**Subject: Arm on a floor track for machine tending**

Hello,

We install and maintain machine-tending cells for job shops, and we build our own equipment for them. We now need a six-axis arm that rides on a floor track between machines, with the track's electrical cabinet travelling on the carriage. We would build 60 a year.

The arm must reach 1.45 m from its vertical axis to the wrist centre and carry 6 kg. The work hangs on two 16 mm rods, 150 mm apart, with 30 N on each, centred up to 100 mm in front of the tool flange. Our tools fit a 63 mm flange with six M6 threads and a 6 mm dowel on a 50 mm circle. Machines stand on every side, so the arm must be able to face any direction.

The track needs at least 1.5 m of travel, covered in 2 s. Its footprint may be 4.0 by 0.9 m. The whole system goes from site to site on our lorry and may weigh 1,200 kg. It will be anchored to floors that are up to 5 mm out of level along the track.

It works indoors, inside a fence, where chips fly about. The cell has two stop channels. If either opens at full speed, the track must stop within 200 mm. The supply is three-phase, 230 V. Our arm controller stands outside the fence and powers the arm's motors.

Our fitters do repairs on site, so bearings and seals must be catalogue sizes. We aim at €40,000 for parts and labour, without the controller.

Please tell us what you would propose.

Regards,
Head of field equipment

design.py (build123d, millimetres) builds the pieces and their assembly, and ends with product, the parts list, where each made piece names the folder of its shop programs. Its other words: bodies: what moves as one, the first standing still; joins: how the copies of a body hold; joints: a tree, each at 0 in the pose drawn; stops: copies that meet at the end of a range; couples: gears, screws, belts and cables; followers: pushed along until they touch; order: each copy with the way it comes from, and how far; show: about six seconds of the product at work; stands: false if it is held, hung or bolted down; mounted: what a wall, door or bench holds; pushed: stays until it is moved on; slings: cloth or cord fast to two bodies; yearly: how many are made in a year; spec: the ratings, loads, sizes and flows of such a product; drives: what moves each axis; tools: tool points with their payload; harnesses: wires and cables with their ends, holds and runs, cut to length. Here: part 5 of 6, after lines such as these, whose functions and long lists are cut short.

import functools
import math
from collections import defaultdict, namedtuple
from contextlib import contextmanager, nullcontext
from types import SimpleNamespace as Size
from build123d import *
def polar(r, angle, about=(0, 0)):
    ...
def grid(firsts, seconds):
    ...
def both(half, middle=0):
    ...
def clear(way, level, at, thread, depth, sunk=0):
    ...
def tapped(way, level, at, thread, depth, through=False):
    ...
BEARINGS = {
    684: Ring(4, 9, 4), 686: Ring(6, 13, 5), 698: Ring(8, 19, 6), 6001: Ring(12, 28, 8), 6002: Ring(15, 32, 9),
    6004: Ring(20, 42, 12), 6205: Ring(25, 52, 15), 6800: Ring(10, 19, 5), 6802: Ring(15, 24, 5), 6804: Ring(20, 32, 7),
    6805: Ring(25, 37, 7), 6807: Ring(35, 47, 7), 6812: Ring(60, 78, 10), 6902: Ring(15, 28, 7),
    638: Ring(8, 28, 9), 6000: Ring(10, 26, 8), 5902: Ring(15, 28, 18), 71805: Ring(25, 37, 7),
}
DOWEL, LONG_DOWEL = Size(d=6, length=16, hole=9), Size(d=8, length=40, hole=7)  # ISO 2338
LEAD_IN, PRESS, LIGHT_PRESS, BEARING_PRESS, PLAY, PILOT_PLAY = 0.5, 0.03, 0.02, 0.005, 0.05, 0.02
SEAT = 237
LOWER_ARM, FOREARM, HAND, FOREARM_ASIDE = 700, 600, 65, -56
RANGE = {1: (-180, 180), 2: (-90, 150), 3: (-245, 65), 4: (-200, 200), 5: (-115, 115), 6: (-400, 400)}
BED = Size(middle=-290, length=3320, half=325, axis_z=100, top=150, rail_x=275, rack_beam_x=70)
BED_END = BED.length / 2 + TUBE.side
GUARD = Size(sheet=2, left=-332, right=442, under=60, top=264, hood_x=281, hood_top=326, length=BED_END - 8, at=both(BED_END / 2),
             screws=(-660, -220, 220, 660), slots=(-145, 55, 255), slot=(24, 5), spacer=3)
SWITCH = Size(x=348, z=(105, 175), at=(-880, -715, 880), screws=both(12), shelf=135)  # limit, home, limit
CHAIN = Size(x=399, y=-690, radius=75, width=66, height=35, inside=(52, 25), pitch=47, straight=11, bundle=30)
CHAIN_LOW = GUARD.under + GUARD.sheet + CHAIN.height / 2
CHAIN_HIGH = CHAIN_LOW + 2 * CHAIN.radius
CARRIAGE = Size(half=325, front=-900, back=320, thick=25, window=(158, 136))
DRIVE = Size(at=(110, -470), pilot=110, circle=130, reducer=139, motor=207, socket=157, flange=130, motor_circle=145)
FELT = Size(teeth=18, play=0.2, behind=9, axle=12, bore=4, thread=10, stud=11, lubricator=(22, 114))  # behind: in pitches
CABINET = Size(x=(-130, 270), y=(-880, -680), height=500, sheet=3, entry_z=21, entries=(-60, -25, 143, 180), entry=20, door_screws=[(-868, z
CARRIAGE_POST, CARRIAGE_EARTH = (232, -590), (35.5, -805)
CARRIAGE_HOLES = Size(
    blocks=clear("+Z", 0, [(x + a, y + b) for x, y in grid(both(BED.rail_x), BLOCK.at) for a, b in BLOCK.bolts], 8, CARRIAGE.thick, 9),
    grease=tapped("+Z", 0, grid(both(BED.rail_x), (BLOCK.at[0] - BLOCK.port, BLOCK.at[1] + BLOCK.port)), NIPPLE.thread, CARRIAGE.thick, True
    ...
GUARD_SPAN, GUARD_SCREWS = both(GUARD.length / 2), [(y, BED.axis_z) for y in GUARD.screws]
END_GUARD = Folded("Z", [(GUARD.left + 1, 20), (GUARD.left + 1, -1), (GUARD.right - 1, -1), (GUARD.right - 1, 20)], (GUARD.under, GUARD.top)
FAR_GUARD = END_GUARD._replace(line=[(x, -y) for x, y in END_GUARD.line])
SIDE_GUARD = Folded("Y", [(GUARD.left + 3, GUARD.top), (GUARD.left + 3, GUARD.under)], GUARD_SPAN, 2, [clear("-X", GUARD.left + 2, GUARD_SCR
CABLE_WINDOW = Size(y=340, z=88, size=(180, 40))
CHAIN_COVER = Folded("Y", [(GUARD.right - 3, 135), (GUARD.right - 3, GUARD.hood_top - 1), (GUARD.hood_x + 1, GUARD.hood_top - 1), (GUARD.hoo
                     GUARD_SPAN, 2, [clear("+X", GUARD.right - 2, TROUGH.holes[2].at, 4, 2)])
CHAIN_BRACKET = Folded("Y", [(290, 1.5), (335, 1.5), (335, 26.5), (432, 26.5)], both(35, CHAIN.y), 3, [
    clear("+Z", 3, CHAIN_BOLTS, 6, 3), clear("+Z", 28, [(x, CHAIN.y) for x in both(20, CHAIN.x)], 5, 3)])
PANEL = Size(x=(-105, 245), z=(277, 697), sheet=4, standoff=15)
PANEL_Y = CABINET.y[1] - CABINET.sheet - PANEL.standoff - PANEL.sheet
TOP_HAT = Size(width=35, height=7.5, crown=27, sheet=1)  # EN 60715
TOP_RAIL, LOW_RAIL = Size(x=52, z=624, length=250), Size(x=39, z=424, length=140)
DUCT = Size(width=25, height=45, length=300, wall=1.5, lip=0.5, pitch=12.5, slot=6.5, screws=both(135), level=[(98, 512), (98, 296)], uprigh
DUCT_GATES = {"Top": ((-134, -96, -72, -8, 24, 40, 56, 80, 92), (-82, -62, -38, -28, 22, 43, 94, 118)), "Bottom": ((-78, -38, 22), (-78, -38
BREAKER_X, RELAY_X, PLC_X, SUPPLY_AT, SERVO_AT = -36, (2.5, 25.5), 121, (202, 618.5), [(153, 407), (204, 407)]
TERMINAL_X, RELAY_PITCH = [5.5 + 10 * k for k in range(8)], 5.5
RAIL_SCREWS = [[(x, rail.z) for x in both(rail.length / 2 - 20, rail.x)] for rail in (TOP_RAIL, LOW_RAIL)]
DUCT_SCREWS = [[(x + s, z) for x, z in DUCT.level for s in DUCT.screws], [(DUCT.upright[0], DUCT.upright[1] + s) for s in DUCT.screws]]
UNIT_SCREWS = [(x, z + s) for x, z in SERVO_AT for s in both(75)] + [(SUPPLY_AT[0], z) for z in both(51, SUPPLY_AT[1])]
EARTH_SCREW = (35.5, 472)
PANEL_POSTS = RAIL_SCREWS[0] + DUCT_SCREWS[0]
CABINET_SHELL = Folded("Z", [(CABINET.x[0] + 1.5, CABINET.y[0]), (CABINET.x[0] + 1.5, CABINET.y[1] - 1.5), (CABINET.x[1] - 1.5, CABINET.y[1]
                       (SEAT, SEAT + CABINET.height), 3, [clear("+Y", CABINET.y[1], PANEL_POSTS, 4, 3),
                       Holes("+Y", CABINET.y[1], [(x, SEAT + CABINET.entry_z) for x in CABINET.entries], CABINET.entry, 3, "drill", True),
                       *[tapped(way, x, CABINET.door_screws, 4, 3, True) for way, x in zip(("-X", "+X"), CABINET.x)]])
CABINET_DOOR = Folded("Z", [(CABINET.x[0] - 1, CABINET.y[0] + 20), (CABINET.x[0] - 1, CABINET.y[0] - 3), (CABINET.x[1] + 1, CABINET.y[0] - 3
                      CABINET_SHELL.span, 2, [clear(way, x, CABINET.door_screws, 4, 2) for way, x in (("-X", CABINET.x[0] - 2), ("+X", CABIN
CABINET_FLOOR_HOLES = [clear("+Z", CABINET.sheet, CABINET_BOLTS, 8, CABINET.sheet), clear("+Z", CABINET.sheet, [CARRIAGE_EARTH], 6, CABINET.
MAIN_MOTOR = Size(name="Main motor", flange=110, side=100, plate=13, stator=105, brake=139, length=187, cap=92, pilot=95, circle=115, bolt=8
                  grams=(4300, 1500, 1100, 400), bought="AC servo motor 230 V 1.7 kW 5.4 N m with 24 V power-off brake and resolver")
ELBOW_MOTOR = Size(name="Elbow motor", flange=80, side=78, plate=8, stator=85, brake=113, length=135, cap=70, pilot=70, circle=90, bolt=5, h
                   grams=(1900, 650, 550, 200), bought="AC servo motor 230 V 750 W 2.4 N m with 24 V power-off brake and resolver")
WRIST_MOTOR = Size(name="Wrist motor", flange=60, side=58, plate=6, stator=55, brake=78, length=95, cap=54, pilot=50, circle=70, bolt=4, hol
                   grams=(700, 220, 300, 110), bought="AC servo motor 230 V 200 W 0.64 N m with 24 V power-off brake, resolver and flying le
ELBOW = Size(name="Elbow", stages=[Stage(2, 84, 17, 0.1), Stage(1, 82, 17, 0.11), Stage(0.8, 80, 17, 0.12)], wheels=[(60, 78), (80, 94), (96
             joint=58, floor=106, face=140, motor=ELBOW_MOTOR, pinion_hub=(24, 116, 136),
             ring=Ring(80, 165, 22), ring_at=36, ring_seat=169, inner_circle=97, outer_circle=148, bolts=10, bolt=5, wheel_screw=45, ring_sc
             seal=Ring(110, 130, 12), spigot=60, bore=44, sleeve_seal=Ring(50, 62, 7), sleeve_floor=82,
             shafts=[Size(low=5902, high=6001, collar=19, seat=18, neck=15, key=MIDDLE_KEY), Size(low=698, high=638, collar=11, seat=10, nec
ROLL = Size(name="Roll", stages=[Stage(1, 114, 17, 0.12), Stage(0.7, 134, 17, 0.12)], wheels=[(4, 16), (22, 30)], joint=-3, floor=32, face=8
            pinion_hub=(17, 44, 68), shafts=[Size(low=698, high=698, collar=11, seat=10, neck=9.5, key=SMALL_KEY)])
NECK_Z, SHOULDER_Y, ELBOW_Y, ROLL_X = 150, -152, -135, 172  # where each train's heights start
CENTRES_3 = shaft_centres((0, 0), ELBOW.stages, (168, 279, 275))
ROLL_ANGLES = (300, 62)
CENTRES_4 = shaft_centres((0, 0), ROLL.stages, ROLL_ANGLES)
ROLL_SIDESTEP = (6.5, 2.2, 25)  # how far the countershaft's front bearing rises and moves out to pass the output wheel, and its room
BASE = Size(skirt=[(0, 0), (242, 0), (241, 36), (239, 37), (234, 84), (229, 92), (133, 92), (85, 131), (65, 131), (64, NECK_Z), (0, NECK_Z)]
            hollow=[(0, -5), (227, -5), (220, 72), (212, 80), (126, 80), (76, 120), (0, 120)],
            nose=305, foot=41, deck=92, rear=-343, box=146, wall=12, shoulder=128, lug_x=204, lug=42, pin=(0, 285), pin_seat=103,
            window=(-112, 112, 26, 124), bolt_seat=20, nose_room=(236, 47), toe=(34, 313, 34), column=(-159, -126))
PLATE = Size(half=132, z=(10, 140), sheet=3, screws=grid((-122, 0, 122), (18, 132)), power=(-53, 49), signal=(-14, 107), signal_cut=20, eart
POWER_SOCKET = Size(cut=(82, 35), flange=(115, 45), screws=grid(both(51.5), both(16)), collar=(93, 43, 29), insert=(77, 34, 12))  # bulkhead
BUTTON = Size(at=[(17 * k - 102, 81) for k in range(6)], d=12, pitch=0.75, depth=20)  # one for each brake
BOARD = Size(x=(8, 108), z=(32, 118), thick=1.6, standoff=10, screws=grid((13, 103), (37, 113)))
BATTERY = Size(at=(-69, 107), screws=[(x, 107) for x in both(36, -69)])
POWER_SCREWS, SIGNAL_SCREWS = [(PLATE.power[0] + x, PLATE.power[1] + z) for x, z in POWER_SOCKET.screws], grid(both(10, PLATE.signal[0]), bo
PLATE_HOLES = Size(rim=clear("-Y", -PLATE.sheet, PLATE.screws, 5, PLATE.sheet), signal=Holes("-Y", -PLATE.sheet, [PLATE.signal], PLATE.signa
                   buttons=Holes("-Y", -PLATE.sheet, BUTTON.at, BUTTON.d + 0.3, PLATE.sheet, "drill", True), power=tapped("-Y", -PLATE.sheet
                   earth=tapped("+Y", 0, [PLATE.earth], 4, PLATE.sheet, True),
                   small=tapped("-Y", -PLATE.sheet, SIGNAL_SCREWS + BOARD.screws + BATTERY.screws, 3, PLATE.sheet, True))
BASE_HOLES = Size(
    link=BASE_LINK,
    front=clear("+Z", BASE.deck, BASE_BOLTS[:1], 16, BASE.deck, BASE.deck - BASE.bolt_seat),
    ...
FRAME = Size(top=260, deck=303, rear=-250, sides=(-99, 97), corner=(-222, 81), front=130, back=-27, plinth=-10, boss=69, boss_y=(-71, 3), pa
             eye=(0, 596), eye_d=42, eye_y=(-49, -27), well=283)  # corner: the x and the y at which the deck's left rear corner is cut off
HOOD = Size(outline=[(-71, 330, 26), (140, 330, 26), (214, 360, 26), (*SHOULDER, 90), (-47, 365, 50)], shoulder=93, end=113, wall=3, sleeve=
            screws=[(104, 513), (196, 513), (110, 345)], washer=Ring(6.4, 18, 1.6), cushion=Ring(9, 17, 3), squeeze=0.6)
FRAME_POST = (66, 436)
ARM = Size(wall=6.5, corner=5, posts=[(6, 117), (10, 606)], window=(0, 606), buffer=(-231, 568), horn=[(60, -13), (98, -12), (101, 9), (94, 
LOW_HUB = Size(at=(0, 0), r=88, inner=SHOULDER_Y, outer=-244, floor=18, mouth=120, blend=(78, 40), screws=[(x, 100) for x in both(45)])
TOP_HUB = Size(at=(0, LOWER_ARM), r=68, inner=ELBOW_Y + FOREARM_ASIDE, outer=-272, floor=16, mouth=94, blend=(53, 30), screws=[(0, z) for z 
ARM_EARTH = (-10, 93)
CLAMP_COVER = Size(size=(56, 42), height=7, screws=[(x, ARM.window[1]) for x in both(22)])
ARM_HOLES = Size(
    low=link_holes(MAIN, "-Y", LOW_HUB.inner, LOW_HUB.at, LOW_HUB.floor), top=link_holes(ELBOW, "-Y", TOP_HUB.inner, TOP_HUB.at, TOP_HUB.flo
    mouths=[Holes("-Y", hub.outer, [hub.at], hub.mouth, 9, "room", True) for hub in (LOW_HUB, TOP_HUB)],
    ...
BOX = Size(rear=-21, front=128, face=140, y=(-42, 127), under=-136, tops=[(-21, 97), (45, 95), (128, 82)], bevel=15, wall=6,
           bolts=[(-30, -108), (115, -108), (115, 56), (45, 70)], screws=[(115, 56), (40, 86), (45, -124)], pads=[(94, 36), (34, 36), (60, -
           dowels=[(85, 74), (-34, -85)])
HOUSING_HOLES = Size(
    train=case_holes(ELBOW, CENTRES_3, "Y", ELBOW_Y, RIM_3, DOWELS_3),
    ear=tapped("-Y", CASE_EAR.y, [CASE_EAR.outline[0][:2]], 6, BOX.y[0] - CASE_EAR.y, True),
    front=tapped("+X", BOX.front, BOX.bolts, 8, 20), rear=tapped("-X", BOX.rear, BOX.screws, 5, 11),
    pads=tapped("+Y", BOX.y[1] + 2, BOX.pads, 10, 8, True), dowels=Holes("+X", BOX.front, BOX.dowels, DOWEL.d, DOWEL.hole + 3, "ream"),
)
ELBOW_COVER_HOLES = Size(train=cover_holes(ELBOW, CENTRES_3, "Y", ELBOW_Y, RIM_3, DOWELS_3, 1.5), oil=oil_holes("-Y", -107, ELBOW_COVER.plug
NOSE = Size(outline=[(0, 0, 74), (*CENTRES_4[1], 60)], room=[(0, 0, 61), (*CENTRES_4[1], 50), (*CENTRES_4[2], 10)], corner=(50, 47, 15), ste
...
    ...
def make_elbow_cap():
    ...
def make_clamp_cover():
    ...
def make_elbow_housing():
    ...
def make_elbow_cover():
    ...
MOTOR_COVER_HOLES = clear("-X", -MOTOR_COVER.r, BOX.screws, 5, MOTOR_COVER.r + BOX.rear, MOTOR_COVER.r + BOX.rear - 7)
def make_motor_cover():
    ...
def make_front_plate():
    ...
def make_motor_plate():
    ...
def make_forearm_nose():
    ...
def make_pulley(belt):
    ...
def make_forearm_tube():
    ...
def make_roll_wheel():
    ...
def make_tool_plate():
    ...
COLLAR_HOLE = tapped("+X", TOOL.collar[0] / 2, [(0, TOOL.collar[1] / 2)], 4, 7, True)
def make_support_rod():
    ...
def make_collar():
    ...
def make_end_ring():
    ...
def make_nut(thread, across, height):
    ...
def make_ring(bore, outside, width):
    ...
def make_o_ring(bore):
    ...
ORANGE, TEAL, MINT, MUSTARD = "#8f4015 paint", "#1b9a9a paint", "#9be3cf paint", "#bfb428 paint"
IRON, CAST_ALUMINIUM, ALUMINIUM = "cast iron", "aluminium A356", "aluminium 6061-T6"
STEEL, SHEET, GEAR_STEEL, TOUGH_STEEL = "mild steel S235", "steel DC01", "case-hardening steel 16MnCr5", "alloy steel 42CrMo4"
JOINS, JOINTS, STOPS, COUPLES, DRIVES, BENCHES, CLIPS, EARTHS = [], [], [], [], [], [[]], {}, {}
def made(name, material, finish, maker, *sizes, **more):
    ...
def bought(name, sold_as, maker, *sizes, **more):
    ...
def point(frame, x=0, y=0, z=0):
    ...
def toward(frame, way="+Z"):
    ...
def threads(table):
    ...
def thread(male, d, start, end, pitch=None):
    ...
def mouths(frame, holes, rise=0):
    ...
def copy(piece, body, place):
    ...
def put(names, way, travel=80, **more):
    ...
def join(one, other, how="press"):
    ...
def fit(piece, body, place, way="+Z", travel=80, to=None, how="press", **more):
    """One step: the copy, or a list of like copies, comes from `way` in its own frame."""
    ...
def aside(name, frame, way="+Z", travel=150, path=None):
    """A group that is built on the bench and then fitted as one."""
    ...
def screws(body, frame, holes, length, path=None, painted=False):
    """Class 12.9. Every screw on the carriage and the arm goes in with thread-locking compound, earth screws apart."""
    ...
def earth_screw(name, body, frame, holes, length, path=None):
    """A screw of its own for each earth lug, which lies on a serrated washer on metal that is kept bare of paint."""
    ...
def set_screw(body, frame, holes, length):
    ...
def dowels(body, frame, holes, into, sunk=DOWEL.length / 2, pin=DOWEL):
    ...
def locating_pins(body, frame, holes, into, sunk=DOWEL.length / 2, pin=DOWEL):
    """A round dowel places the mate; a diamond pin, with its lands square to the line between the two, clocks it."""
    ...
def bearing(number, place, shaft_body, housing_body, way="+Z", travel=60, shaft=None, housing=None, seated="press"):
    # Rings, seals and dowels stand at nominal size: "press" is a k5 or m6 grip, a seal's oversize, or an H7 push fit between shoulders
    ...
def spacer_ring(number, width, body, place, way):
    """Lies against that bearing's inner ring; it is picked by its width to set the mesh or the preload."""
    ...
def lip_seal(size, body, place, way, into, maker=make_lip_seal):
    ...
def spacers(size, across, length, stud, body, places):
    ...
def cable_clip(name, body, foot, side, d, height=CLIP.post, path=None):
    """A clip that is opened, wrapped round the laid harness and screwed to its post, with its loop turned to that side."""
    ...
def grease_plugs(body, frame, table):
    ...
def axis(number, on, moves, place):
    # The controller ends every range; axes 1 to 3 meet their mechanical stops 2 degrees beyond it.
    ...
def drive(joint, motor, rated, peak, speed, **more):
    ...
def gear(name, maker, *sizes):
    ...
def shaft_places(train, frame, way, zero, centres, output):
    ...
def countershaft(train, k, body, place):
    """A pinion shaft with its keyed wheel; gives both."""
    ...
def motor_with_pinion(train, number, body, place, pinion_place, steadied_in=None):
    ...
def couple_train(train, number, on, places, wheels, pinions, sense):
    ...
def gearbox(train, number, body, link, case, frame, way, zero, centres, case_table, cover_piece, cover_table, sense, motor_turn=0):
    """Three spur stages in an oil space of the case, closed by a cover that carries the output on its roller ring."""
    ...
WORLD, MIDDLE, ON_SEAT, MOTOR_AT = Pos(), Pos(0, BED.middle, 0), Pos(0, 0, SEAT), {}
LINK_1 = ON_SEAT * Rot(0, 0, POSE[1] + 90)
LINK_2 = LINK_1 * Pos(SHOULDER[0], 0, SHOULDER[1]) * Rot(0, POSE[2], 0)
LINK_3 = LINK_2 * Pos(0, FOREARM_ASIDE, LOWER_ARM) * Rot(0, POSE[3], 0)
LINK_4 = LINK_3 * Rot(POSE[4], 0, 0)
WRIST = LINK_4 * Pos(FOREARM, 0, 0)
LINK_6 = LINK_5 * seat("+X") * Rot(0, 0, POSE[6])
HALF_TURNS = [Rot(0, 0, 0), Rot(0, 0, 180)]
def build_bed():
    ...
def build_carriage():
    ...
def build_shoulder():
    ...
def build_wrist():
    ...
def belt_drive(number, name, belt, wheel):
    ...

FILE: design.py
def build_upper_arm():
    along = LINK_4 * seat("+X")
    axis(3, "lower arm", "elbow", LINK_3 * seat("+Y", ELBOW_Y + ELBOW.ring_at))
    axis(4, "elbow", "forearm", along * Pos(0, 0, NOSE.end))
    places = shaft_places(ROLL, LINK_3, "-X", ROLL_X, CENTRES_4, LINK_4 * seat("-X", ROLL_X))
    with aside("upper arm", LINK_3, "+Y"):
        case = fit(made("Elbow housing", CAST_ALUMINIUM, ORANGE, make_elbow_housing), "elbow", LINK_3)
        drive("axis 3", gearbox(ELBOW, 3, "elbow", "lower arm", case, LINK_3, "+Y", ELBOW_Y, CENTRES_3, HOUSING_HOLES.train,
                                made("Elbow cover", CAST_ALUMINIUM, ORANGE, make_elbow_cover), ELBOW_COVER_HOLES, -1, -90), 240, 400, 170)
        set_screw("elbow", LINK_3, HOUSING_HOLES.pads, 8)
        locating_pins("elbow", LINK_3, HOUSING_HOLES.dowels, case, 11)
        with aside("forearm unit", LINK_3, "+X", 170):
            with aside("wrist unit", WRIST, "+X"):
                shafts = build_wrist()
            fit(bought("O-ring 86x2", "ORING 86x2", make_o_ring, CARRIER.d), "forearm", along * Pos(0, 0, WRIST_JOINT - 0.8), "-Z", 400)
            with aside("nose with tube", along, "-Z", 400):
                nose = fit(made("Forearm nose", CAST_ALUMINIUM, ORANGE, make_forearm_nose), "elbow", LINK_3)
                inner, _ = bearing(NOSE.bearing, along * Pos(0, 0, NOSE.end - 22), "forearm", "elbow", housing=nose)
                lip_seal(NOSE.seal, "elbow", along * Pos(0, 0, NOSE.end - 1) * Rot(180, 0, 0), "-Z", nose)
                spacer_ring(NOSE.bearing, 2, "forearm", along * Pos(0, 0, NOSE.end - 12), "+Z")
                tube = fit(made("Forearm tube", ALUMINIUM, ORANGE, make_forearm_tube), "forearm", along, travel=160, to=inner)  # a sleeve through the open bore backs the inner ring
                bearing(NOSE.bearing, along * Pos(0, 0, ROLL_X), "forearm", "elbow", "-Z", shaft=tube, housing=nose)
                wheel = fit(gear("Roll output wheel", make_roll_wheel), "forearm", places[0])
                screws("forearm", places[0], ROLL_WHEEL_HOLES, 25)
                lip_seal(TUBE_SEAL, "forearm", places[0] * Pos(0, 0, ROLL.wheels[0][1] - TUBE_SEAL.width - LEAD_IN), "+Z", wheel)
                # The shaft comes with both bearings on: down beside the output wheel, across into mesh, and into its seat.
                rise, across, _ = ROLL_SIDESTEP
                with aside("slow shaft 4 set", LINK_3, path=[(-rise, 0, 0), (0, *polar(across, ROLL_ANGLES[0])), (-60, 0, 0)]):
                    slow = countershaft(ROLL, 0, "slow shaft 4", places[1])
                    bearing(698, places[1] * Pos(0, 0, ROLL.joint - BEARINGS[698].width), "slow shaft 4", "elbow", "-Z", shaft=slow[0], housing=nose)
                    _, rear_ring = bearing(698, places[1] * Pos(0, 0, ROLL.floor), "slow shaft 4", "elbow", shaft=slow[0])
                locating_pins("elbow", LINK_3, NOSE_HOLES.dowels, nose)
                grease_plugs("elbow", LINK_3, NOSE_PLUGS)
            for pair in (WRIST_BOLTS[::2], WRIST_BOLTS[1::2]):
                screws("forearm", WRIST, clear("+X", FORK.flange, pair, 6, 12), 25, [(27, 0, 0), (0, 0, pair[0][1])])
            with aside("front plate set", LINK_3, "-X", 80):
                plate = fit(made("Front plate", ALUMINIUM, ORANGE, make_front_plate), "elbow", LINK_3, to=rear_ring)
                lip_seal(SHAFT_SEAL, "elbow", LINK_3 * seat("+X", BOX.face - SHAFT_SEAL.width - LEAD_IN), "+Z", plate)
                locating_pins("elbow", LINK_3, FRONT_PLATE_HOLES.motors, plate, LONG_DOWEL.hole - 0.5, LONG_DOWEL)
            screws("elbow", LINK_3, FRONT_PLATE_HOLES.nose, 16)  # on flange sealant
            with aside("tilt pulley set", shafts[0], "-Z", 80):
                pulleys = [fit(made("Tilt pulley", ALUMINIUM, "aluminium", make_pulley, BELT_5), "tilt shaft", shafts[0])]
                bearing(BELT_5.bearing, shafts[0] * Pos(0, 0, BOX.front), "tilt shaft", "elbow", shaft=pulleys[0], housing=plate)
            with aside("turn pulley set", shafts[1], "-Z", 80):
                pulleys += [fit(made("Turn pulley", ALUMINIUM, "aluminium", make_pulley, BELT_6), "turn shaft", shafts[1], to="Centre shaft-1", how="glue")]
                _, tail_ring = bearing(BELT_6.bearing, shafts[1] * Pos(0, 0, MOTOR_PLATE.x[1] - BEARINGS[BELT_6.bearing].width), "turn shaft", "elbow", "-Z", shaft=pulleys[1])
            join(pulleys[0], "Hollow shaft-1", "glue")  # retaining compound takes up the play of the flats
            spacers(5, 8, BOX.front - MOTOR_PLATE.x[1], 6, "elbow", mouths(LINK_3, FRONT_PLATE_HOLES.posts))
            fit(made("Motor plate", ALUMINIUM, "aluminium", make_motor_plate), "elbow", LINK_3, "-X", 150, to=tail_ring)
            screws("elbow", LINK_3, clear("-X", MOTOR_PLATE.x[0], MOTOR_PLATE.posts, 5, 8), 16)
            unit, pinion = motor_with_pinion(ROLL, 4, "elbow", LINK_3 * seat("-X", ROLL_X, CENTRES_4[2]), places[2], plate)
            MOTOR_AT[4] = LINK_3 * seat("-X", MOTOR_PLATE.x[0], CENTRES_4[2])
            couple_train(ROLL, 4, "elbow", places, [wheel, slow[1]], [slow[0], pinion], -1)
            drive("axis 4", unit, 30, 60, 320)
            drive("axis 5", belt_drive(5, "tilt", BELT_5, pulleys[0]), 15, 24, 400, **{"with": "axis 4"})
            drive("axis 6", belt_drive(6, "turn", BELT_6, pulleys[1]), 7, 12, 460, **{"with": "axis 5"})
        screws("elbow", LINK_3, FRONT_PLATE_HOLES.box, 20, painted=True)
    screws("lower arm", LINK_2, ARM_HOLES.top.bolts, 25)
    earth_screw("arm", "lower arm", LINK_2, clear("-Y", LOW_HUB.inner - LOW_HUB.floor, [ARM_EARTH], 6, 1), 12)
    earth_screw("base", "carriage", ON_SEAT, BASE_HOLES.earth, 12)
    # The clips are tightened with each axis in the middle of its range, so that the harness twists equally both ways.
    cable_clip("frame", "turning frame", LINK_1 * seat("+Y", FRAME.plinth, FRAME_POST), -160, 20)
    # The wide one under the elbow only guides it, so that the twist of axis 3 runs on down the lower arm.
    for name, hub, post, d, opening in zip(("shoulder", "elbow"), (LOW_HUB, TOP_HUB), ARM.posts, (15, 20), (ARM_HOLES.windows[0].at[0], TOP_HUB.at)):
        cable_clip(name, "lower arm", LINK_2 * seat("-Y", hub.inner - hub.floor, post), 180, d, path=[(0, 0, 4), (0, opening[1] - post[1], 0), (0, 0, 70)])
    cable_clip("motors", "elbow", LINK_3 * seat("-X", MOTOR_PLATE.x[0], PLATE_POST), -90, 15, 100)


def on_panel(x, z):
    return Pos(x, PANEL_Y, z)

def build_cabinet():
    with aside("cabinet", WORLD, travel=80):
        shell = fit(made("Cabinet shell", SHEET, MINT, make_cabinet_shell), "carriage", WORLD)
        fit(made("Cabinet floor", SHEET, MINT, make_cabinet_plate, CABINET_FLOOR_HOLES), "carriage", ON_SEAT, "-Z", to=shell, how="weld")
        fit(made("Cabinet roof", SHEET, MINT, make_cabinet_plate), "carriage", ON_SEAT * Pos(0, 0, CABINET.height - CABINET.sheet), to=shell, how="weld")
        fit(bought("Grommet", "rubber cable grommet 20 / 16", make_grommet, material="rubber EPDM", finish="black rubber"), "carriage", mouths(WORLD, CABINET_SHELL.holes[1], -CABINET.sheet), to=shell, how="snap")
        spacers(4, 8, PANEL.standoff, 0, "carriage", [seat("-Y", CABINET.y[1] - CABINET.sheet, at) for at in PANEL_POSTS])
        screws("carriage", WORLD, CABINET_SHELL.holes[0], 10)
    bolts, earth = CABINET_FLOOR_HOLES
    screws("carriage", ON_SEAT, bolts, 12, [(0, 0, 45), (0, -150, 0)])
    earth_screw("carriage", "carriage", ON_SEAT, earth, 12, [(0, 0, 45), (0, -150, 0)])
    fit(made("Mounting panel", SHEET, MUSTARD, make_mounting_panel), "carriage", on_panel(0, 0), "-Y", 200)
    for rail, holes, length in zip((TOP_RAIL, LOW_RAIL), RAIL_SCREWS, (10, 6)):
        fit(bought(f"Top-hat rail {rail.length}", f"top-hat rail 35 x 7.5 x {rail.length}", make_top_hat, rail, material=SHEET, finish="#a9b83c paint"), "carriage", on_panel(rail.x, rail.z), "-Y", 200)
        screws("carriage", on_panel(0, 0), clear("-Y", -TOP_HAT.sheet, holes, 4, TOP_HAT.sheet), length)
    for (name, gates), place in zip(DUCT_GATES.items(), DUCT_PLACES):
        fit(bought(f"{name} duct", "slotted wiring duct 25 x 45 x 300", make_wiring_duct, gates, material="PVC", finish="dark grey plastic"), "carriage", place, "-Y", 200)
    for holes, length in zip(DUCT_SCREWS, (10, 6)):
        screws("carriage", on_panel(0, 0), clear("-Y", -DUCT.wall, holes, 4, DUCT.wall), length)

    def clip_on(rail, x, sold_as, *parts):
        names = [copy(bought(name, sold_as, maker, material="PA6 V0", grams=grams, finish=finish), "carriage", on_panel(x, rail.z + rise)) for name, maker, grams, finish, rise in parts]
        put(names, [0, -1, 0], 200)
        join(names[0], f"Top-hat rail {rail.length}-1", "snap")

    clip_on(TOP_RAIL, BREAKER_X, "circuit breaker, three poles, 10 A 400 V", ("Breaker", make_breaker, 330, "white plastic", 0), ("Breaker handle", make_breaker_handle, 6, "#25b5b5 plastic", 0))
    for x in RELAY_X:
        clip_on(TOP_RAIL, x, "plug-in relay 24 V with guided contacts, two make and two break, with socket", ("Relay", make_relay, 85, "black plastic", 0))
    clip_on(TOP_RAIL, PLC_X, "PLC 24 V, 30 points, transistor outputs, fast counter inputs", ("PLC", make_plc, 380, "white plastic", 0),
            *[("PLC terminal strip", make_plc_terminals, 35, "black plastic", rise) for rise in both(38)])
    for x in TERMINAL_X:
        name, kind = ("Earth terminal", "earth terminal 4 mm2, its four clamps and its rail foot on one bar") if x == TERMINAL_X[3] else ("Terminal block", "terminal block 4 mm2")
        clip_on(LOW_RAIL, x, f"double-deck {kind}", (name, make_terminal_block, 20, "black plastic", 0))
    fit(bought("Power supply", "power supply 230 V to 24 V, 50 W, fused", make_power_supply, grams=320, finish="white paint"), "carriage", on_panel(*SUPPLY_AT), "-Y", 200)
    for at, name, sold_as in zip(SERVO_AT, ("Servo supply", "Servo amplifier"), ("servo supply module 3 x 230 V 3 kW with braking resistor", "servo amplifier 2 kW 17 A with safe torque off, and brake, status and encoder outputs")):
        put([copy(bought(name, sold_as, make_servo_unit, grams=1100, finish="white plastic"), "carriage", on_panel(*at)),
             copy(bought(f"{name} connectors", sold_as, make_servo_connectors, grams=60, finish="black plastic"), "carriage", on_panel(*at))], [0, -1, 0], 200)
    screws("carriage", on_panel(0, 0), clear("-Y", -4, UNIT_SCREWS[:4], 4, 4), 10)
    screws("carriage", on_panel(0, 0), clear("-Y", -2, UNIT_SCREWS[4:], 4, 2), 6)
    earth_screw("panel", "carriage", on_panel(0, 0), clear("-Y", 0, [EARTH_SCREW], 4, 1), 8)


def build_covers():
    plate = ON_SEAT * Pos(0, BASE.rear, 0)
    with aside("connector plate set", WORLD, "-Y", 45):
        fit(made("Connector plate", SHEET, ORANGE, make_connector_plate), "carriage", plate)
        for name, sold_as, maker, grams, (x, z), holes, size in (("Power socket", "heavy-duty socket, size 16B, 40 crimp contacts and a leading earth contact on its housing, 16 A 500 V", make_power_socket, 260, PLATE.power, POWER_SCREWS, 4),
                                                                 ("Signal socket", "M23 flange socket, 6 poles", make_signal_socket, 45, PLATE.signal, SIGNAL_SCREWS, 3)):
            fit(bought(name, sold_as, maker, grams=grams, finish="grey paint"), "carriage", plate * Pos(x, -PLATE.sheet, z), "-Y")
            screws("carriage", plate, clear("-Y", -PLATE.sheet - 4, holes, size, 4), 8)
        fit(bought("Brake release button", "push button M12, momentary changeover, 24 V 2 A", make_button, grams=8, finish="black plastic", threads=[thread(True, BUTTON.d, 0, -12, BUTTON.pitch)]),
            "carriage", mouths(plate, PLATE_HOLES.buttons))
        fit(bought("Button nut", "thin nut M12 x 0.75", make_nut, BUTTON.d, 14, 2.5, material="brass C360", finish="chrome", threads=[thread(False, BUTTON.d, 2.5, 0, BUTTON.pitch)]),
            "carriage", [plate * seat("+Y", 0, at) for at in BUTTON.at])
        earth_screw("plate", "carriage", plate, PLATE_HOLES.earth, 6)
        spacers(3, 5.5, BOARD.standoff, 3, "carriage", [plate * seat("+Y", 0, at) for at in BOARD.screws])
        fit(made("Measurement board", "FR4", "green plastic", make_measurement_board), "carriage", BOARD_PLACE)
        screws("carriage", plate, clear("+Y", BOARD.standoff + BOARD.thick, BOARD.screws, 3, BOARD.thick), 8)
        fit(bought("Backup battery", "lithium battery pack 3.6 V 5.2 Ah with protection and lead", make_battery, grams=55, finish="blue plastic"), "carriage", plate * Pos(BATTERY.at[0], 0, BATTERY.at[1]), "+Y")
        screws("carriage", plate, clear("+Y", 3, BATTERY.screws, 3, 3), 6)
    screws("carriage", plate, PLATE_HOLES.rim, 12)
    fit(made("Cable hood", "PA12", ORANGE, make_cable_hood), "turning frame", LINK_1, "+Y", 250)
    sleeve = bought("Hood sleeve", "spacer tube {:g} x {:g} x {:g}".format(*HOOD.sleeve), make_ring, *HOOD.sleeve, material=STEEL, finish="zinc steel")
    fit(sleeve, "turning frame", [LINK_1 * seat("+Y", FRAME.plinth, at) for at in HOOD.screws], travel=130)
    cushion = bought("Rubber washer", "rubber washer {:g} x {:g} x {:g}".format(*HOOD.cushion), make_ring, *HOOD.cushion, material="rubber EPDM", finish="black rubber")
    top = FRAME.plinth + HOOD.sleeve.width
    for piece, y in ((cushion, HOOD_LEDGE), (bought("Hood washer", "ISO 7093 washer {:g} x {:g} x {:g}".format(*HOOD.washer), make_ring, *HOOD.washer, material=STEEL, finish=ORANGE), top)):
        fit(piece, "turning frame", [LINK_1 * seat("+Y", y, at) for at in HOOD.screws], travel=30)
    screws("turning frame", LINK_1, clear("+Y", top + HOOD.washer.width, HOOD.screws, 6, HOOD.sleeve.width), 120)
    for name, maker, hub, holes in (("Shoulder cap", make_shoulder_cap, LOW_HUB, cap_holes(LOW_HUB.screws)), ("Elbow cap", make_elbow_cap, TOP_HUB, cap_holes(TOP_HUB.screws)),
                                    ("Clamp cover", make_clamp_cover, TOP_HUB, cap_holes(CLAMP_COVER.screws, CLAMP_COVER.height))):
        fit(made(name, "PA12", ORANGE, maker), "lower arm", LINK_2 * Pos(0, hub.outer, 0), "-Y")
        screws("lower arm", LINK_2 * Pos(0, hub.outer, 0), holes, 10, painted=True)
    fit(made("Motor cover", "PA12", ORANGE, make_motor_cover), "elbow", LINK_3, path=[toward(LINK_3, move) for move in ((-4, 20, 0), (-170, 0, 0))])
    screws("elbow", LINK_3, MOTOR_COVER_HOLES, 16, painted=True)


def build_guards():
    chain, sold_as = Pos(CHAIN.x, CHAIN.y, 0), "energy chain 25 x 52, radius 75, with end links"
    put([copy(bought("Energy chain", sold_as, make_energy_chain, material="PA6-GF30", finish="black plastic", grams=1100), "bed", chain),
         copy(bought("Energy chain end", sold_as, make_chain_end, material="PA6-GF30", finish="black plastic", grams=70,
                     threads=threads(tapped("+Z", SEAT + CHAIN_BRACKET.line[-1][1] - 1.5, [(x, 0) for x in both(20)], 5, 10))), "carriage", chain)], [0, 0, 1], 220)
    screws("bed", chain, clear("+Z", GUARD.under + 5, [(x, -12) for x in both(20)], 4, 3), 8, [(0, 0, 45), (0, 80, 0), (0, 0, 200)])
    fit(made("Chain bracket", SHEET, "zinc steel", make_chain_bracket), "carriage", ON_SEAT)
    for holes in CHAIN_BRACKET.holes:
        screws("carriage", ON_SEAT, holes, 12)
    fit(bought("Lubricator", "automatic single-point lubricator, 15 ml of open-gear oil", make_lubricator, grams=45, finish="white plastic",
               threads=[thread(True, FELT.thread, 0, -FELT.stud)]), "carriage", mouths(ON_SEAT, CARRIAGE_HOLES.felt))
    cable_clip("post", "carriage", ON_SEAT * Pos(*CARRIAGE_POST, 0), 90, CHAIN.bundle)
    for name, place in zip(DUCT_GATES, DUCT_PLACES):
        fit(bought("Duct lid", "lid for wiring duct 25 x 300", make_duct_lid, material="PVC", finish="#8fb0b0 plastic"), "carriage", place, "-Y", 200, to=f"{name} duct-1", how="snap")
    with aside("cabinet door set", WORLD, path=[(0, 0, 40), (0, -200, 0)]):  # up past the bellows plate, then out
        door = fit(made("Cabinet door", SHEET, "zinc steel", make_cabinet_door), "carriage", WORLD)  # the shell is kept bare of paint under its sides, which earths it
        fit(bought("Door seal", "self-adhesive sponge rubber strip 10 x 2", make_door_seal, material="rubber EPDM", finish="black rubber"), "carriage", WORLD, "+Y", to=door, how="glue")
    for holes in CABINET_DOOR.holes:
        screws("carriage", WORLD, holes, 6)
    for y in GUARD.at:
        place = MIDDLE * Pos(0, y, 0)
        fit(bought("Guard spacer", "spacer 5.5 x 15 x 3", make_ring, 5.5, 15, GUARD.spacer, material=STEEL, finish="zinc steel"), "bed", [place * seat("-X", -BED.half, at) for at in GUARD_SCREWS])
        fit(made("Side guard", SHEET, TEAL, make_side_guard), "bed", place, "-X")
        screws("bed", place, SIDE_GUARD.holes[0], 12)
        fit(made("Chain cover", SHEET, TEAL, make_chain_cover), "bed", place, "+X", 200)
        screws("bed", place, CHAIN_COVER.holes[0], 6)
    for k, (name, sheet, side, way) in enumerate((("Far end guard", FAR_GUARD, 1, "+Y"), ("Near end guard", END_GUARD, -1, "-Y"))):
        end = MIDDLE * Pos(0, side * BED_END, 0)
        with aside(name.lower() + " set", WORLD, way):
            guard = fit(made(name, SHEET, TEAL, make_end_guard, sheet), "bed", end)
            fit(made("Cover end", SHEET, TEAL, make_cover_end), "bed", end * Pos(0, min(side, 0) * GUARD.sheet, 0), to=guard, how="weld")
        screws("bed", end, clear(way, side * GUARD.sheet, [(x, BED.axis_z) for x in GUARD.slots], 4, GUARD.sheet), 10)
        bellows = fit(bought("Bellows", "folding way-cover bellows, coated fabric, with gliding stiffeners and hook-and-loop end frames", make_bellows, material="fabric", finish="#b9e6d8 plastic", grams=3500),
                      "carriage", end * HALF_TURNS[1 - k], to=guard, how="glue", path=[[0, 0, 30], [-50, 0, 0], [0, 0, 150]])
        for other in ("Bellows plate", "Cover end"):
            join(bellows, f"{other}-{k + 1}", "glue")  # self-adhesive hook-and-loop tape, which peels apart for service


def build_tool():
    face, (size, stud, threaded) = LINK_6 * Pos(0, 0, HAND), TOOL.stud
    dowels("flange", LINK_6, FLANGE_HOLES[1], "Tool flange-1", FLANGE_HOLES[1].depth)
    with aside("carrier tool", face):
        fit(made("Tool plate", ALUMINIUM, "#f5f00f paint", make_tool_plate), "flange", face)
        for foot in mouths(face, TOOL_HOLES.sockets, -TOOL_HOLES.sockets.depth):
            fit(made("Support rod", "steel C45", "#74d692 paint", make_support_rod, threads=[thread(True, size, threaded - stud, -stud)]), "flange", foot)
            collar, tip = foot * Pos(0, 0, TOOL.collar[2]), foot * Pos(0, 0, TOOL.rod[1])
            fit(made("Collar", "stainless steel 303", "stainless steel", make_collar), "flange", collar, travel=170)
            set_screw("flange", collar, COLLAR_HOLE._replace(level=TOOL.rod[0] / 2 + 5), 5)
            fit(made("End ring", ALUMINIUM, "#2f9fd0 paint", make_end_ring), "flange", tip)
            screws("flange", tip, clear("+Z", 2, [(0, 0)], 8, 2), 12)
        behind = [face * seat("-Z", 0, at) for at in TOOL.rods]
        fit(bought("Washer M8", "ISO7089 M8", make_ring, 8.4, 16, 1.6), "flange", behind, travel=20)
        fit(bought("Nut M8", "ISO4032 M8", make_nut, size, 13, 6.8), "flange", [place * Pos(0, 0, 1.6) for place in behind], travel=20)
    screws("flange", face, TOOL_HOLES.flange, 12)


DUCT_PLACES = [*[on_panel(*at) for at in DUCT.level], on_panel(*DUCT.upright) * Rot(0, 90, 0)]
BOARD_PLACE = ON_SEAT * seat("+Y", BASE.rear + BOARD.standoff, (BOARD.x[0], BOARD.z[0]))
for stage_of_work in (build_bed, build_carriage, build_shoulder, build_upper_arm, build_covers, build_cabinet, build_guards, build_tool):
    stage_of_work()

# ================================================================ wiring
# Rails
#   3 x 230 V, 8 A: works supply > chain > terminals > breaker > servo supply and 24 V supply.
#   Earth: the earth terminal joins the supply's core to panel, cabinet, carriage, units and track motor. The bed has a wire of its own
#   from the works supply. The leading earth contact of the base's power socket earths the socket's housing, and by a wire each the connector
#   plate and the base; each motor of the arm, and the lower arm, has a core of its own through that socket.
#   325 V DC, 7 A: servo supply > servo amplifier > track motor and its brake (M23); its encoder comes back screened (M17).
#   24 V, 2 A: 24 V supply > PLC, which feeds the home switch and both limit switches, latches a limit that trips, and steps the amplifier.
#   It reads back ready, alarm, in-position and the encoder's count, and tells the cell that the carriage is in place only when all four agree.
#   Stop: each of the cell's two stop channels holds one relay in, on a pair of its own. Each relay opens one channel of the amplifier's safe torque
#   off, and with its second contact the 24 V of the track's brake. That closes with 5.3 kN at the rack, and stops full speed in about 160 mm.
#   A guided break contact of each goes to a PLC input: the PLC sees every stop, and enables nothing after one in which a relay has not dropped.
#   Arm: the robot controller stands outside. Its six drives and brake outputs come through the chain to the base's power socket,
#   then as loose, greased fine wires through the hollow axes 1 to 3. Each brake's line passes a changeover button on the connector plate,
#   which switches it to the controller's standing 24 V while it is pressed. Each resolver has three screened pairs to the
#   measurement board, which takes 24 V, 0.2 A and RS-485 from the base's signal socket. The screens lie on the board's ground, pass
#   every plug on pins of their own, and end insulated in the motors.
LINK_NETS = ["+24V", "GND", "LINK_A", "LINK_B"]
COLOURS = ["brown", "white", "green", "yellow", "grey", "pink"]
PHASES, EARTH = ["brown", "black", "grey"], "green-yellow"
MOTOR_WIRE = {1: (1.5, 6), 2: (1.5, 6), 3: (0.75, 3.5), 4: (0.5, 1.5), 5: (0.5, 1.5), 6: (0.5, 1.5), 7: (1.5, 10)}  # mm2, amps; 7 is the track
BRAKE_AMPS, SPARE_PIN = 0.6, 37
ROUND_PLUGS = Size(power=range(1, 7), pairs=[(1, 2, 7), (3, 4, 8), (5, 6, 8)])
SHARED_PLUG = Size(power=(1, 2, 8, 9, 3, 10), pairs=[(5, 12, 4), (6, 13, 11), (7, 14, 11)])  # brake and screens stand between the phases and the pairs
LEAD_PAIRS = [(7, 8, 9), (10, 11, 12), (13, 14, 15)]
HARNESSES = []


def resolver_nets(number):
    return [f"EXC{1 + (number > 3)}", "GND", f"SIN{number}", "REF", f"COS{number}", "REF"]


def stop_nets(channel):
    return [f"STOP{channel}", f"STOP{channel}_0V"]


def motor_cores(number):
    """Net, mm2, colour and amps."""
    size, amps = MOTOR_WIRE[number]
    return [*[(f"{phase}{number}", size, colour, amps) for phase, colour in zip("UVW", PHASES)], ("PE", size, EARTH, 0),
            (f"BRAKE{number}", 0.5, "red", BRAKE_AMPS), ("BRAKE_0V", 0.5, "blue", BRAKE_AMPS)]


def end(on, by, frame, at, out, row, **more):
    return {"on": on, "by": by, "at": point(frame, *at), "out": toward(frame, out), "row": toward(frame, row), **more}


def lug(name, frame, out):
    return {**EARTHS[name], "out": toward(frame, out)}


def led(frame, *points):
    return [point(frame, *p) for p in points]


def covered(cover, *via):
    return {"via": via, "cover": cover}


def cable(kind, d, start, stop, nets, first=1, last=1, colours=COLOURS, amps=0.05):
    return {"kind": kind, "d": d, "from": start, "to": stop,
            "cores": [[net, str(first + k), str(last + k), colour, amps * (net != "PE")] for k, (net, colour) in enumerate(zip(nets, colours))]}


def wires(start, stop, nets, size, colours, amps, first=1, last=1):
    return [[net, f"{start}.{first + k}", f"{stop}.{last + k}", f"{size} {colour}", amps * (net != "PE")] for k, (net, colour) in enumerate(zip(nets, colours))]


def motor_wires(number, start, stop, before=0):
    return [[net, f"{start}.{before + k}", f"{stop}.{pin}", f"{size} mm2 flex {colour}", amps]
            for k, (pin, (net, size, colour, amps)) in enumerate(zip((ROUND_PLUGS if number < 3 else SHARED_PLUG).power, motor_cores(number)), 1)]


def motor_cable(number, kind, d, start, stop, first=0, last=0):
    return {"kind": f"6x{MOTOR_WIRE[number][0]} {kind}", "d": d, "from": start, "to": stop,
            "cores": [[net, str(first + k), str(last + k), f"{colour} {size} mm2", amps] for k, (net, size, colour, amps) in enumerate(motor_cores(number), 1)]}


def resolver_pairs(number, start, stop, first, last):
    """first, last: the pins of each pair's two cores and of its screen's drain wire. Drains that share a pin meet in a solder sleeve before it."""
    return [{"kind": "2x0.08 screened robot cable, twisted pair", "d": 2.2, "from": start, "to": stop,
             "cores": [[net, str(a), str(b), colour, amps] for net, a, b, colour, amps in zip([*resolver_nets(number)[k:k + 2], "GND"], *pins, [*COLOURS[k:k + 2], "screen"], (0.05, 0.05, 0))]}
            for k, *pins in zip((0, 2, 4), first, last)]


def board_pins(number):
    """Each resolver has eight pins, in the order of the round plugs: the exciter's screen has the seventh, those of sine and cosine share the eighth."""
    return [[pin + 8 * ((number - 1) % 3) for pin in pair] for pair in ROUND_PLUGS.pairs]


def inline(by, mate, at, out, row, **more):
    return {"by": by, "mates": mate, "body": "elbow", "at": point(LINK_3, *at), "out": toward(LINK_3, out), "row": toward(LINK_3, row), **more}


def harness(name, after, ends, runs, **more):
    HARNESSES.append({"name": name, "after": after, "ends": ends, "runs": runs, **more})


def wire_arm():
    board, labelled, inside, (x, z) = "Measurement board-1", "labelled, and cut to reach its own socket only", BASE.rear - PLATE.sheet, PLATE.power
    back, lugs = inside + POWER_SOCKET.insert[2], inside + BUTTON.depth
    contacts = {k: point(ON_SEAT, x + 6.5 * (a - 4.5), back, z + 6.5 * (b - 1.5)) for k, (a, b) in enumerate(grid(range(10), range(4)), 1)}
    brake_pins, release_pin, earth_pin = [6 * number - 1 for number in RANGE], SPARE_PIN, SPARE_PIN + 1

    def socket(*pins):
        middle = [sum(values) / len(pins) for values in zip(*[contacts[k] for k in pins])]
        return end("Power socket-1", "ferrule", WORLD, middle, "+Y", "+X", pins={str(k): contacts[k] for k in pins})

    def buttons(rise, *numbers):
        """The common lugs are uppermost, then the closed ones, then the open ones."""
        spots = {str(number): point(ON_SEAT, BUTTON.at[number - 1][0], lugs, BUTTON.at[0][1] + rise) for number in numbers}
        middle = numbers[len(numbers) // 2]
        return end(f"Brake release button-{middle}", "solder", WORLD, spots[str(middle)], "+Y", "+X", pins=spots)

    ends = {"socket": socket(*[k for k in contacts if k not in (*brake_pins, release_pin)]), "buttons": buttons(3, *RANGE),
            "earth": lug("arm", LINK_2, "+Z"),
            "low": {"board": board, "ref": "J3", "keyed": "labelled 1-3"}, "high": {"board": board, "ref": "J4", "keyed": "labelled 4-6"}}
    for number in (1, 2):
        for name, by, y in (("power", "M17 7", -13), ("signal", "M17 8", 13)):
            ends[f"{name}{number}"] = end(f"Main motor resolver-{number}", by, MOTOR_AT[number], (MAIN_MOTOR.socket[0], y, MAIN_MOTOR.socket[1]), "+X", "+Y", keyed=labelled)
    plug = "Mini-Fit 2x7"
    ends["power3"] = end("Elbow motor stator-1", plug, MOTOR_AT[3], (ELBOW_MOTOR.socket[0], 0, ELBOW_MOTOR.socket[1]), "+X", "+Y", keyed=labelled)
    # The wrist motors' leads end in plug pairs that stand free behind the housing once the motor cover is off.
    for number, at, row, length, by in ((4, (-46, 102, 22), "+X", 85, (-22, 92, -12)), (5, (-34, 15, -5), "+Y", 90, (-22, 15, -55)), (6, (-34, 68, 5), "+Y", 100, (-26, 72, -55))):
        ends[f"power{number}"] = inline(plug, f"Motor {number} leads.plug", at, "+Z", row, keyed=labelled)
        outlet = end(f"Wrist motor resolver-{number - 3}", "lead", MOTOR_AT[number], (WRIST_MOTOR.socket[0], 0, WRIST_MOTOR.socket[1]), "+X", "+Y", pitch=2)
        harness(f"Motor {number} leads", "@upper arm", {"motor": outlet, "plug": inline(plug, f"Arm.power{number}", at, "-Z", row)}, [covered("sleeve", "motor", length, *led(LINK_3, by), "plug")],
                wires=motor_wires(number, "motor", "plug"), cables=resolver_pairs(number, "motor", "plug", LEAD_PAIRS, SHARED_PLUG.pairs))
    holds = {name: CLIPS[name] for name in ("base", "frame", "shoulder", "motors")}
    runs = [covered("ties", "socket", 280, *led(ON_SEAT, (-75, -260, 30), (-45, -190, 30)), "base"),
            covered("ties", "buttons", 280, *led(ON_SEAT, (-70, -245, 105), (-35, -185, 80)), "base"),
            covered("ties", "low", 270, *led(ON_SEAT, (50, -270, 35), (10, -200, 40)), "base"),
            covered("ties", "high", 285, *led(ON_SEAT, (85, -270, 45), (25, -200, 45)), "base"),
            ["base", 505, *led(ON_SEAT, (-8, -35, 52), (0, 0, 95), (0, 0, 200)), *led(LINK_1, (5, 4, 280), (20, 16, 350)), "frame"],
            covered("braid", "frame", 190, *led(LINK_1, (48, 22, 478), (25, 8, 476), (0, -3, 470), (-35, -30, 474)), "power1"),
            ["frame", 215, *led(LINK_1, (56, 14, 480), (32, 0, 486), (0, -6, 484)), "signal1"],
            covered("braid", "frame", 395, *led(LINK_1, (58, 50, 476), (58, 76, 440), (58, 68, 350), (60, 110, 322), (80, 165, 290)), "power2"),
            ["frame", 365, *led(LINK_1, (66, 48, 468), (76, 70, 435), (76, 62, 360), (73, 110, 322), (85, 165, 275)), "signal2"],
            ["frame", 480, *led(LINK_1, (80, 42, 482), (125, 48, 486), (150, 0, 486), (150, -165, 486)), *led(LINK_2, (0, -210, 40)), "shoulder"],
            ["shoulder", 110, *led(LINK_2, (-8, -190, 155)), "earth"],
            ["shoulder", 890, *led(LINK_2, (0, -213, 335)), CLIPS["elbow"]["at"], *led(LINK_2, (0, -250, 670), (0, -220, LOWER_ARM)), *led(LINK_3, (0, -45, 2), (0, 40, 36)), "motors"],
            covered("ties", "motors", 170, *led(LINK_3, (-20, 112, 40), (-34, 84, 36), (-75, 62, 36)), "power3"),
            ["motors", 110, *led(LINK_3, (-4, 112, 54), (-26, 106, 68)), "power4"],
            covered("ties", "motors", 210, *led(LINK_3, (8, 112, 60), (0, 80, 80), (-30, 25, 60)), "power5"),
            covered("ties", "motors", 145, *led(LINK_3, (-2, 110, 60), (-14, 88, 76), (-32, 70, 60)), "power6")]
    power = [[net, f"buttons.{number}" if net == f"BRAKE{number}" else start, *rest] for number in RANGE for net, start, *rest in motor_wires(number, "socket", f"power{number}", 6 * number - 6)]
    signals = [pair for number in RANGE
               for pair in resolver_pairs(number, "low" if number < 4 else "high", f"signal{number}" if number < 3 else f"power{number}", board_pins(number),
                                          (ROUND_PLUGS if number < 3 else SHARED_PLUG).pairs)]
    harness("Arm", "@upper arm", ends, runs, holds=holds, wires=power + wires("socket", "earth", ["PE"], "1.5 mm2 flex", [EARTH], 0, earth_pin), cables=signals)
    harness("Brake lines", "Backup battery-1", {"socket": socket(*brake_pins), "buttons": buttons(0, *RANGE)}, [["socket", 60, "buttons"]],
            wires=[[f"BRAKE{number}", f"socket.{pin}", f"buttons.{number}", "0.5 mm2 flex red", BRAKE_AMPS] for number, pin in zip(RANGE, brake_pins)])
    ends = {"socket": socket(release_pin), **{f"button{number}": buttons(-3, number) for number in reversed(RANGE)}}
    hops = list(zip(ends, list(ends)[1:]))
    harness("Brake release", "Backup battery-1", ends, [[start, 70 if start == "socket" else 30, stop] for start, stop in hops],
            wires=[["RELEASE_24V", *[f"{name}.{min(ends[name]['pins'])}" for name in hop], "0.5 mm2 flex orange", BRAKE_AMPS] for hop in hops])
    for name, after, side, length in (("base", "@upper arm", -1, 115), ("plate", "Backup battery-1", 1, 55)):
        contact = point(ON_SEAT, x + side * (POWER_SOCKET.insert[0] / 2 - 3), back, z)
        ends = {"socket": end("Power socket-1", "ferrule", WORLD, contact, "+Y", "+X", pins={"PE": contact}), name: lug(name, WORLD, "-Z")}
        harness(f"{name.title()} earth", after, ends, [["socket", length, name]], wires=[["PE", "socket.PE", f"{name}.1", f"1.5 mm2 flex {EARTH}", 0]])
    link = end("Signal socket-1", "solder", ON_SEAT, (PLATE.signal[0], inside + 10, PLATE.signal[1]), "+Y", "+X", pitch=3)
    harness("Board link", "Backup battery-1", {"socket": link, "board": {"board": board, "ref": "J1"}},
            [{"via": ["socket", 75, *led(ON_SEAT, (5, -298, 108)), "board"], "cover": "twisted"}], wires=wires("socket", "board", LINK_NETS, "AWG24", COLOURS, 0.2))
    pack = end("Backup battery-1", "lead", ON_SEAT, (BATTERY.at[0] + 29, BASE.rear + 13, BATTERY.at[1]), "+X", "+Z", pitch=2)
    harness("Battery", "Backup battery-1", {"pack": pack, "board": {"board": board, "ref": "J2"}},
            [["pack", 90, *led(ON_SEAT, (-26, -312, 100), (0, -300, 98)), "board"]], wires=wires("pack", "board", ["BAT", "GND"], "AWG24", ["red", "black"], 0.1))


def terminal(on, x, z, depth, out, row="+X", pitch=10, by="ferrule", **more):
    return end(on, by, on_panel(x, z), (0, -depth, 0), out, row, pitch=pitch, **more)


def in_cabinet(*points):
    return [point(on_panel(x, z), y=-depth) for x, z, depth in points]

def wire_track():
    after, outside, floor = CLIPS["post"]["by"], BASE.rear - PLATE.sheet, GUARD.under + GUARD.sheet
    entries = [led(ON_SEAT, (x, CABINET.y[1] + 14, CABINET.entry_z), (x, CABINET.y[1] - 10, CABINET.entry_z)) for x in CABINET.entries]
    decks = in_cabinet(*[(x, LOW_RAIL.z - drop, depth) for drop, depth in ((21, 22), (12, 45)) for x in TERMINAL_X[4:]])
    ends = {"cell": {"by": "open", "at": point(MIDDLE, GUARD.right - 12, GUARD.at[1] + CABLE_WINDOW.y, CABLE_WINDOW.z), "out": [-0.34, -0.94, 0]},
            "mains": terminal("Terminal block-2", TERMINAL_X[1] + 5, LOW_RAIL.z - 21, 22, "-Z"),
            "control": terminal("Terminal block-5", TERMINAL_X[5] + 5, LOW_RAIL.z - 21, 30, "-Z", pins={str(k): at for k, at in enumerate(decks, 1)}),
            "port": terminal("PLC terminal strip-1", PLC_X + 22.8, TOP_RAIL.z - 44.5, 52, "-Z", pitch=7.6),
            "power": end("Power socket-1", "heavy-duty 40", ON_SEAT, (PLATE.power[0], outside - POWER_SOCKET.collar[2], PLATE.power[1]), "-Y", "+X", amps=16),
            "signal": end("Signal socket-1", "M23 6", ON_SEAT, (PLATE.signal[0], outside - 22, PLATE.signal[1]), "-Y", "+X", keyed="signal coding")}
    holds = {"fixed": {"by": "Energy chain-1", "at": [CHAIN.x, CHAIN.y - 4, CHAIN_LOW], "along": [0, -1, 0]}, "post": CLIPS["post"],
             "moving": {"tie": "Energy chain end-1", "at": [CHAIN.x, CHAIN.y - 12, CHAIN_HIGH + 3], "along": [0, -1, 0]}}
    runs = [covered("ties", "cell", 1630, *led(WORLD, (385, 500, floor + 14), (CHAIN.x, -400, floor + 14)), "fixed"), {"via": ["fixed", round(2 * CHAIN.pitch * CHAIN.straight + math.pi * CHAIN.radius), "moving"], "chain": True},
            covered("ties", "moving", 262, *led(ON_SEAT, (385, -620, 12), (320, -572, 28)), "post"),
            ["post", 635, *led(ON_SEAT, (20, -585, 12)), *entries[0], *in_cabinet((-25, 250, 45), (20.5, 296, 34)), "mains"],
            covered("ties", "post", 580, *led(ON_SEAT, (50, -600, 12)), *entries[1], *in_cabinet((15, 250, 22), (60.5, 296, 22)), "control"),
            ["post", 555, *led(ON_SEAT, (160, -595, 20), *[(CABINET.entries[2] - 4, CABINET.y[1] + y, CABINET.entry_z) for y in (14, -10)]),
             *in_cabinet((126, 262, 12), (120, 296, 28), (120, 480, 30), (130, 512, 30), (146, 540, 46)), "port"],
            covered("ties", "post", 395, *led(ON_SEAT, (20, -560, 40)), "power"), ["post", 400, *led(ON_SEAT, (50, -570, 70), (-10, -510, 105)), "signal"]]
    cables = [cable("4x1.5 chain cable", 8.5, "cell", "mains", ["L1", "L2", "L3", "PE"], colours=[*PHASES, EARTH], amps=8),
              cable("4x0.5 chain cable, twisted pairs", 6, "cell", "control", [net for k in (1, 2) for net in stop_nets(k)], 5),
              cable("2x0.25 screened chain cable, twisted pair", 4.5, "cell", "port", ["CELL_A", "CELL_B"], 52),
              cable("4x0.5 screened chain cable, twisted pairs", 6.5, "cell", "signal", LINK_NETS, 9, amps=0.2),
              cable("3x1.5 chain cable", 7, "cell", "power", ["RELEASE_24V", "PE"], 49, SPARE_PIN, ["red", EARTH], BRAKE_AMPS)]
    cables[-1]["cores"].append(["PE", "51", "PE", EARTH, 0])
    cables += [motor_cable(number, "screened chain cable", d, "cell", "power", 6 * number + 6, 6 * number - 6) for number, d in zip(RANGE, (9, 9, 7.5, 7, 7, 7))]
    for k, (y, length, stops, tail) in enumerate(zip(SWITCH.at, (520, 357, 402), ([-670], [-670], [210, -175, -560]), (135, 130, 148)), 1):
        ends[f"switch{k}"] = end(f"Proximity switch-{k}", "lead", MIDDLE, (SWITCH.x, y, SWITCH.z[0]), "-Z", "+X", pitch=1.5)
        lane = SWITCH.x + 6 * k - 12
        way, tapes = math.copysign(1, stops[0] - BED.middle - y), [f"tape{k}{letter}" for letter, _ in zip("abc", stops)]
        for name, at in zip(tapes, stops):
            holds[name] = {"by": "tape", "on": f"Bottom guard-{1 + (at > BED.middle)}", "at": [lane, at, floor + 2], "along": [0, way, 0]}
        onward = [word for name, before, at in zip(tapes[1:], stops, stops[1:]) for word in (abs(at - before) + 1, name)]
        runs.append([f"switch{k}", length, [lane, BED.middle + y + 45 * way, floor + 6], tapes[0], *onward, tail, [376, CHAIN.y + 65, floor + 8], "fixed"])
        cables.append({"kind": "2x0.25 chain cable", "d": 4, "from": f"switch{k}", "to": "control", "cores": [["SENSOR_24V", "1", "5", "brown", 0.01], [f"SWITCH{k}", "2", str(5 + k), "blue", 0.01]]})
    harness("Chain", after, ends, runs, holds=holds, cables=cables)
    ends = {"bed": lug("bed", WORLD, "+X"),
            "works": {"by": "open", "at": [GUARD.right - 12, 960, CABLE_WINDOW.z], "out": [-0.6, 0.8, 0]}}
    holds = {f"tape{k}": {"by": "tape", "on": "Bottom guard-2", "at": [380, y, floor + 2.1], "along": [0, -1, 0]} for k, y in enumerate((1320, 1190, 1060), 1)}
    harness("Bed earth", EARTHS["bed"]["on"], ends, [["bed", 165, [376, 1400, 115], "tape1", 131, "tape2", 131, "tape3", 120, "works"]], holds=holds, wires=wires("bed", "works", ["PE"], "4 mm2", [EARTH], 0))
    motor = ON_SEAT * Pos(*DRIVE.at, DRIVE.reducer - CARRIAGE.thick)
    for name, length, side, plug, socket, entry, depth, leads in (
            ("Track motor", 515, 1, "M23 6", "pluggable 5.08 6", entries[3], 98, motor_cable(7, "screened cable", 9, "motor", "amplifier")),
            ("Track encoder", 555, -1, "M17 8", "Micro-Fit 2x2", entries[2], 125, cable("4x0.25 screened cable, twisted pairs", 5.5, "motor", "amplifier", ["ENC_5V", "ENC_0V", "ENC_A", "ENC_B"]))):
        ends = {"motor": end("Track motor stator-1", plug, motor, (85, 19 * side, DRIVE.socket), "-Z", "+X"),
                "amplifier": terminal("Servo amplifier-1", SERVO_AT[1][0] + 12, SERVO_AT[1][1] - 80, depth, "-Z", "+Y", by=socket, fitted_in_place=True)}
        harness(name, after, ends, [["motor", length, *led(ON_SEAT, (185 + 10 * side, -495 + 15 * side, 90), (entry[0][0], -580, 45)), *entry, *in_cabinet((entry[0][0] + 20, 256, depth - 40)), "amplifier"]], cables=[leads])
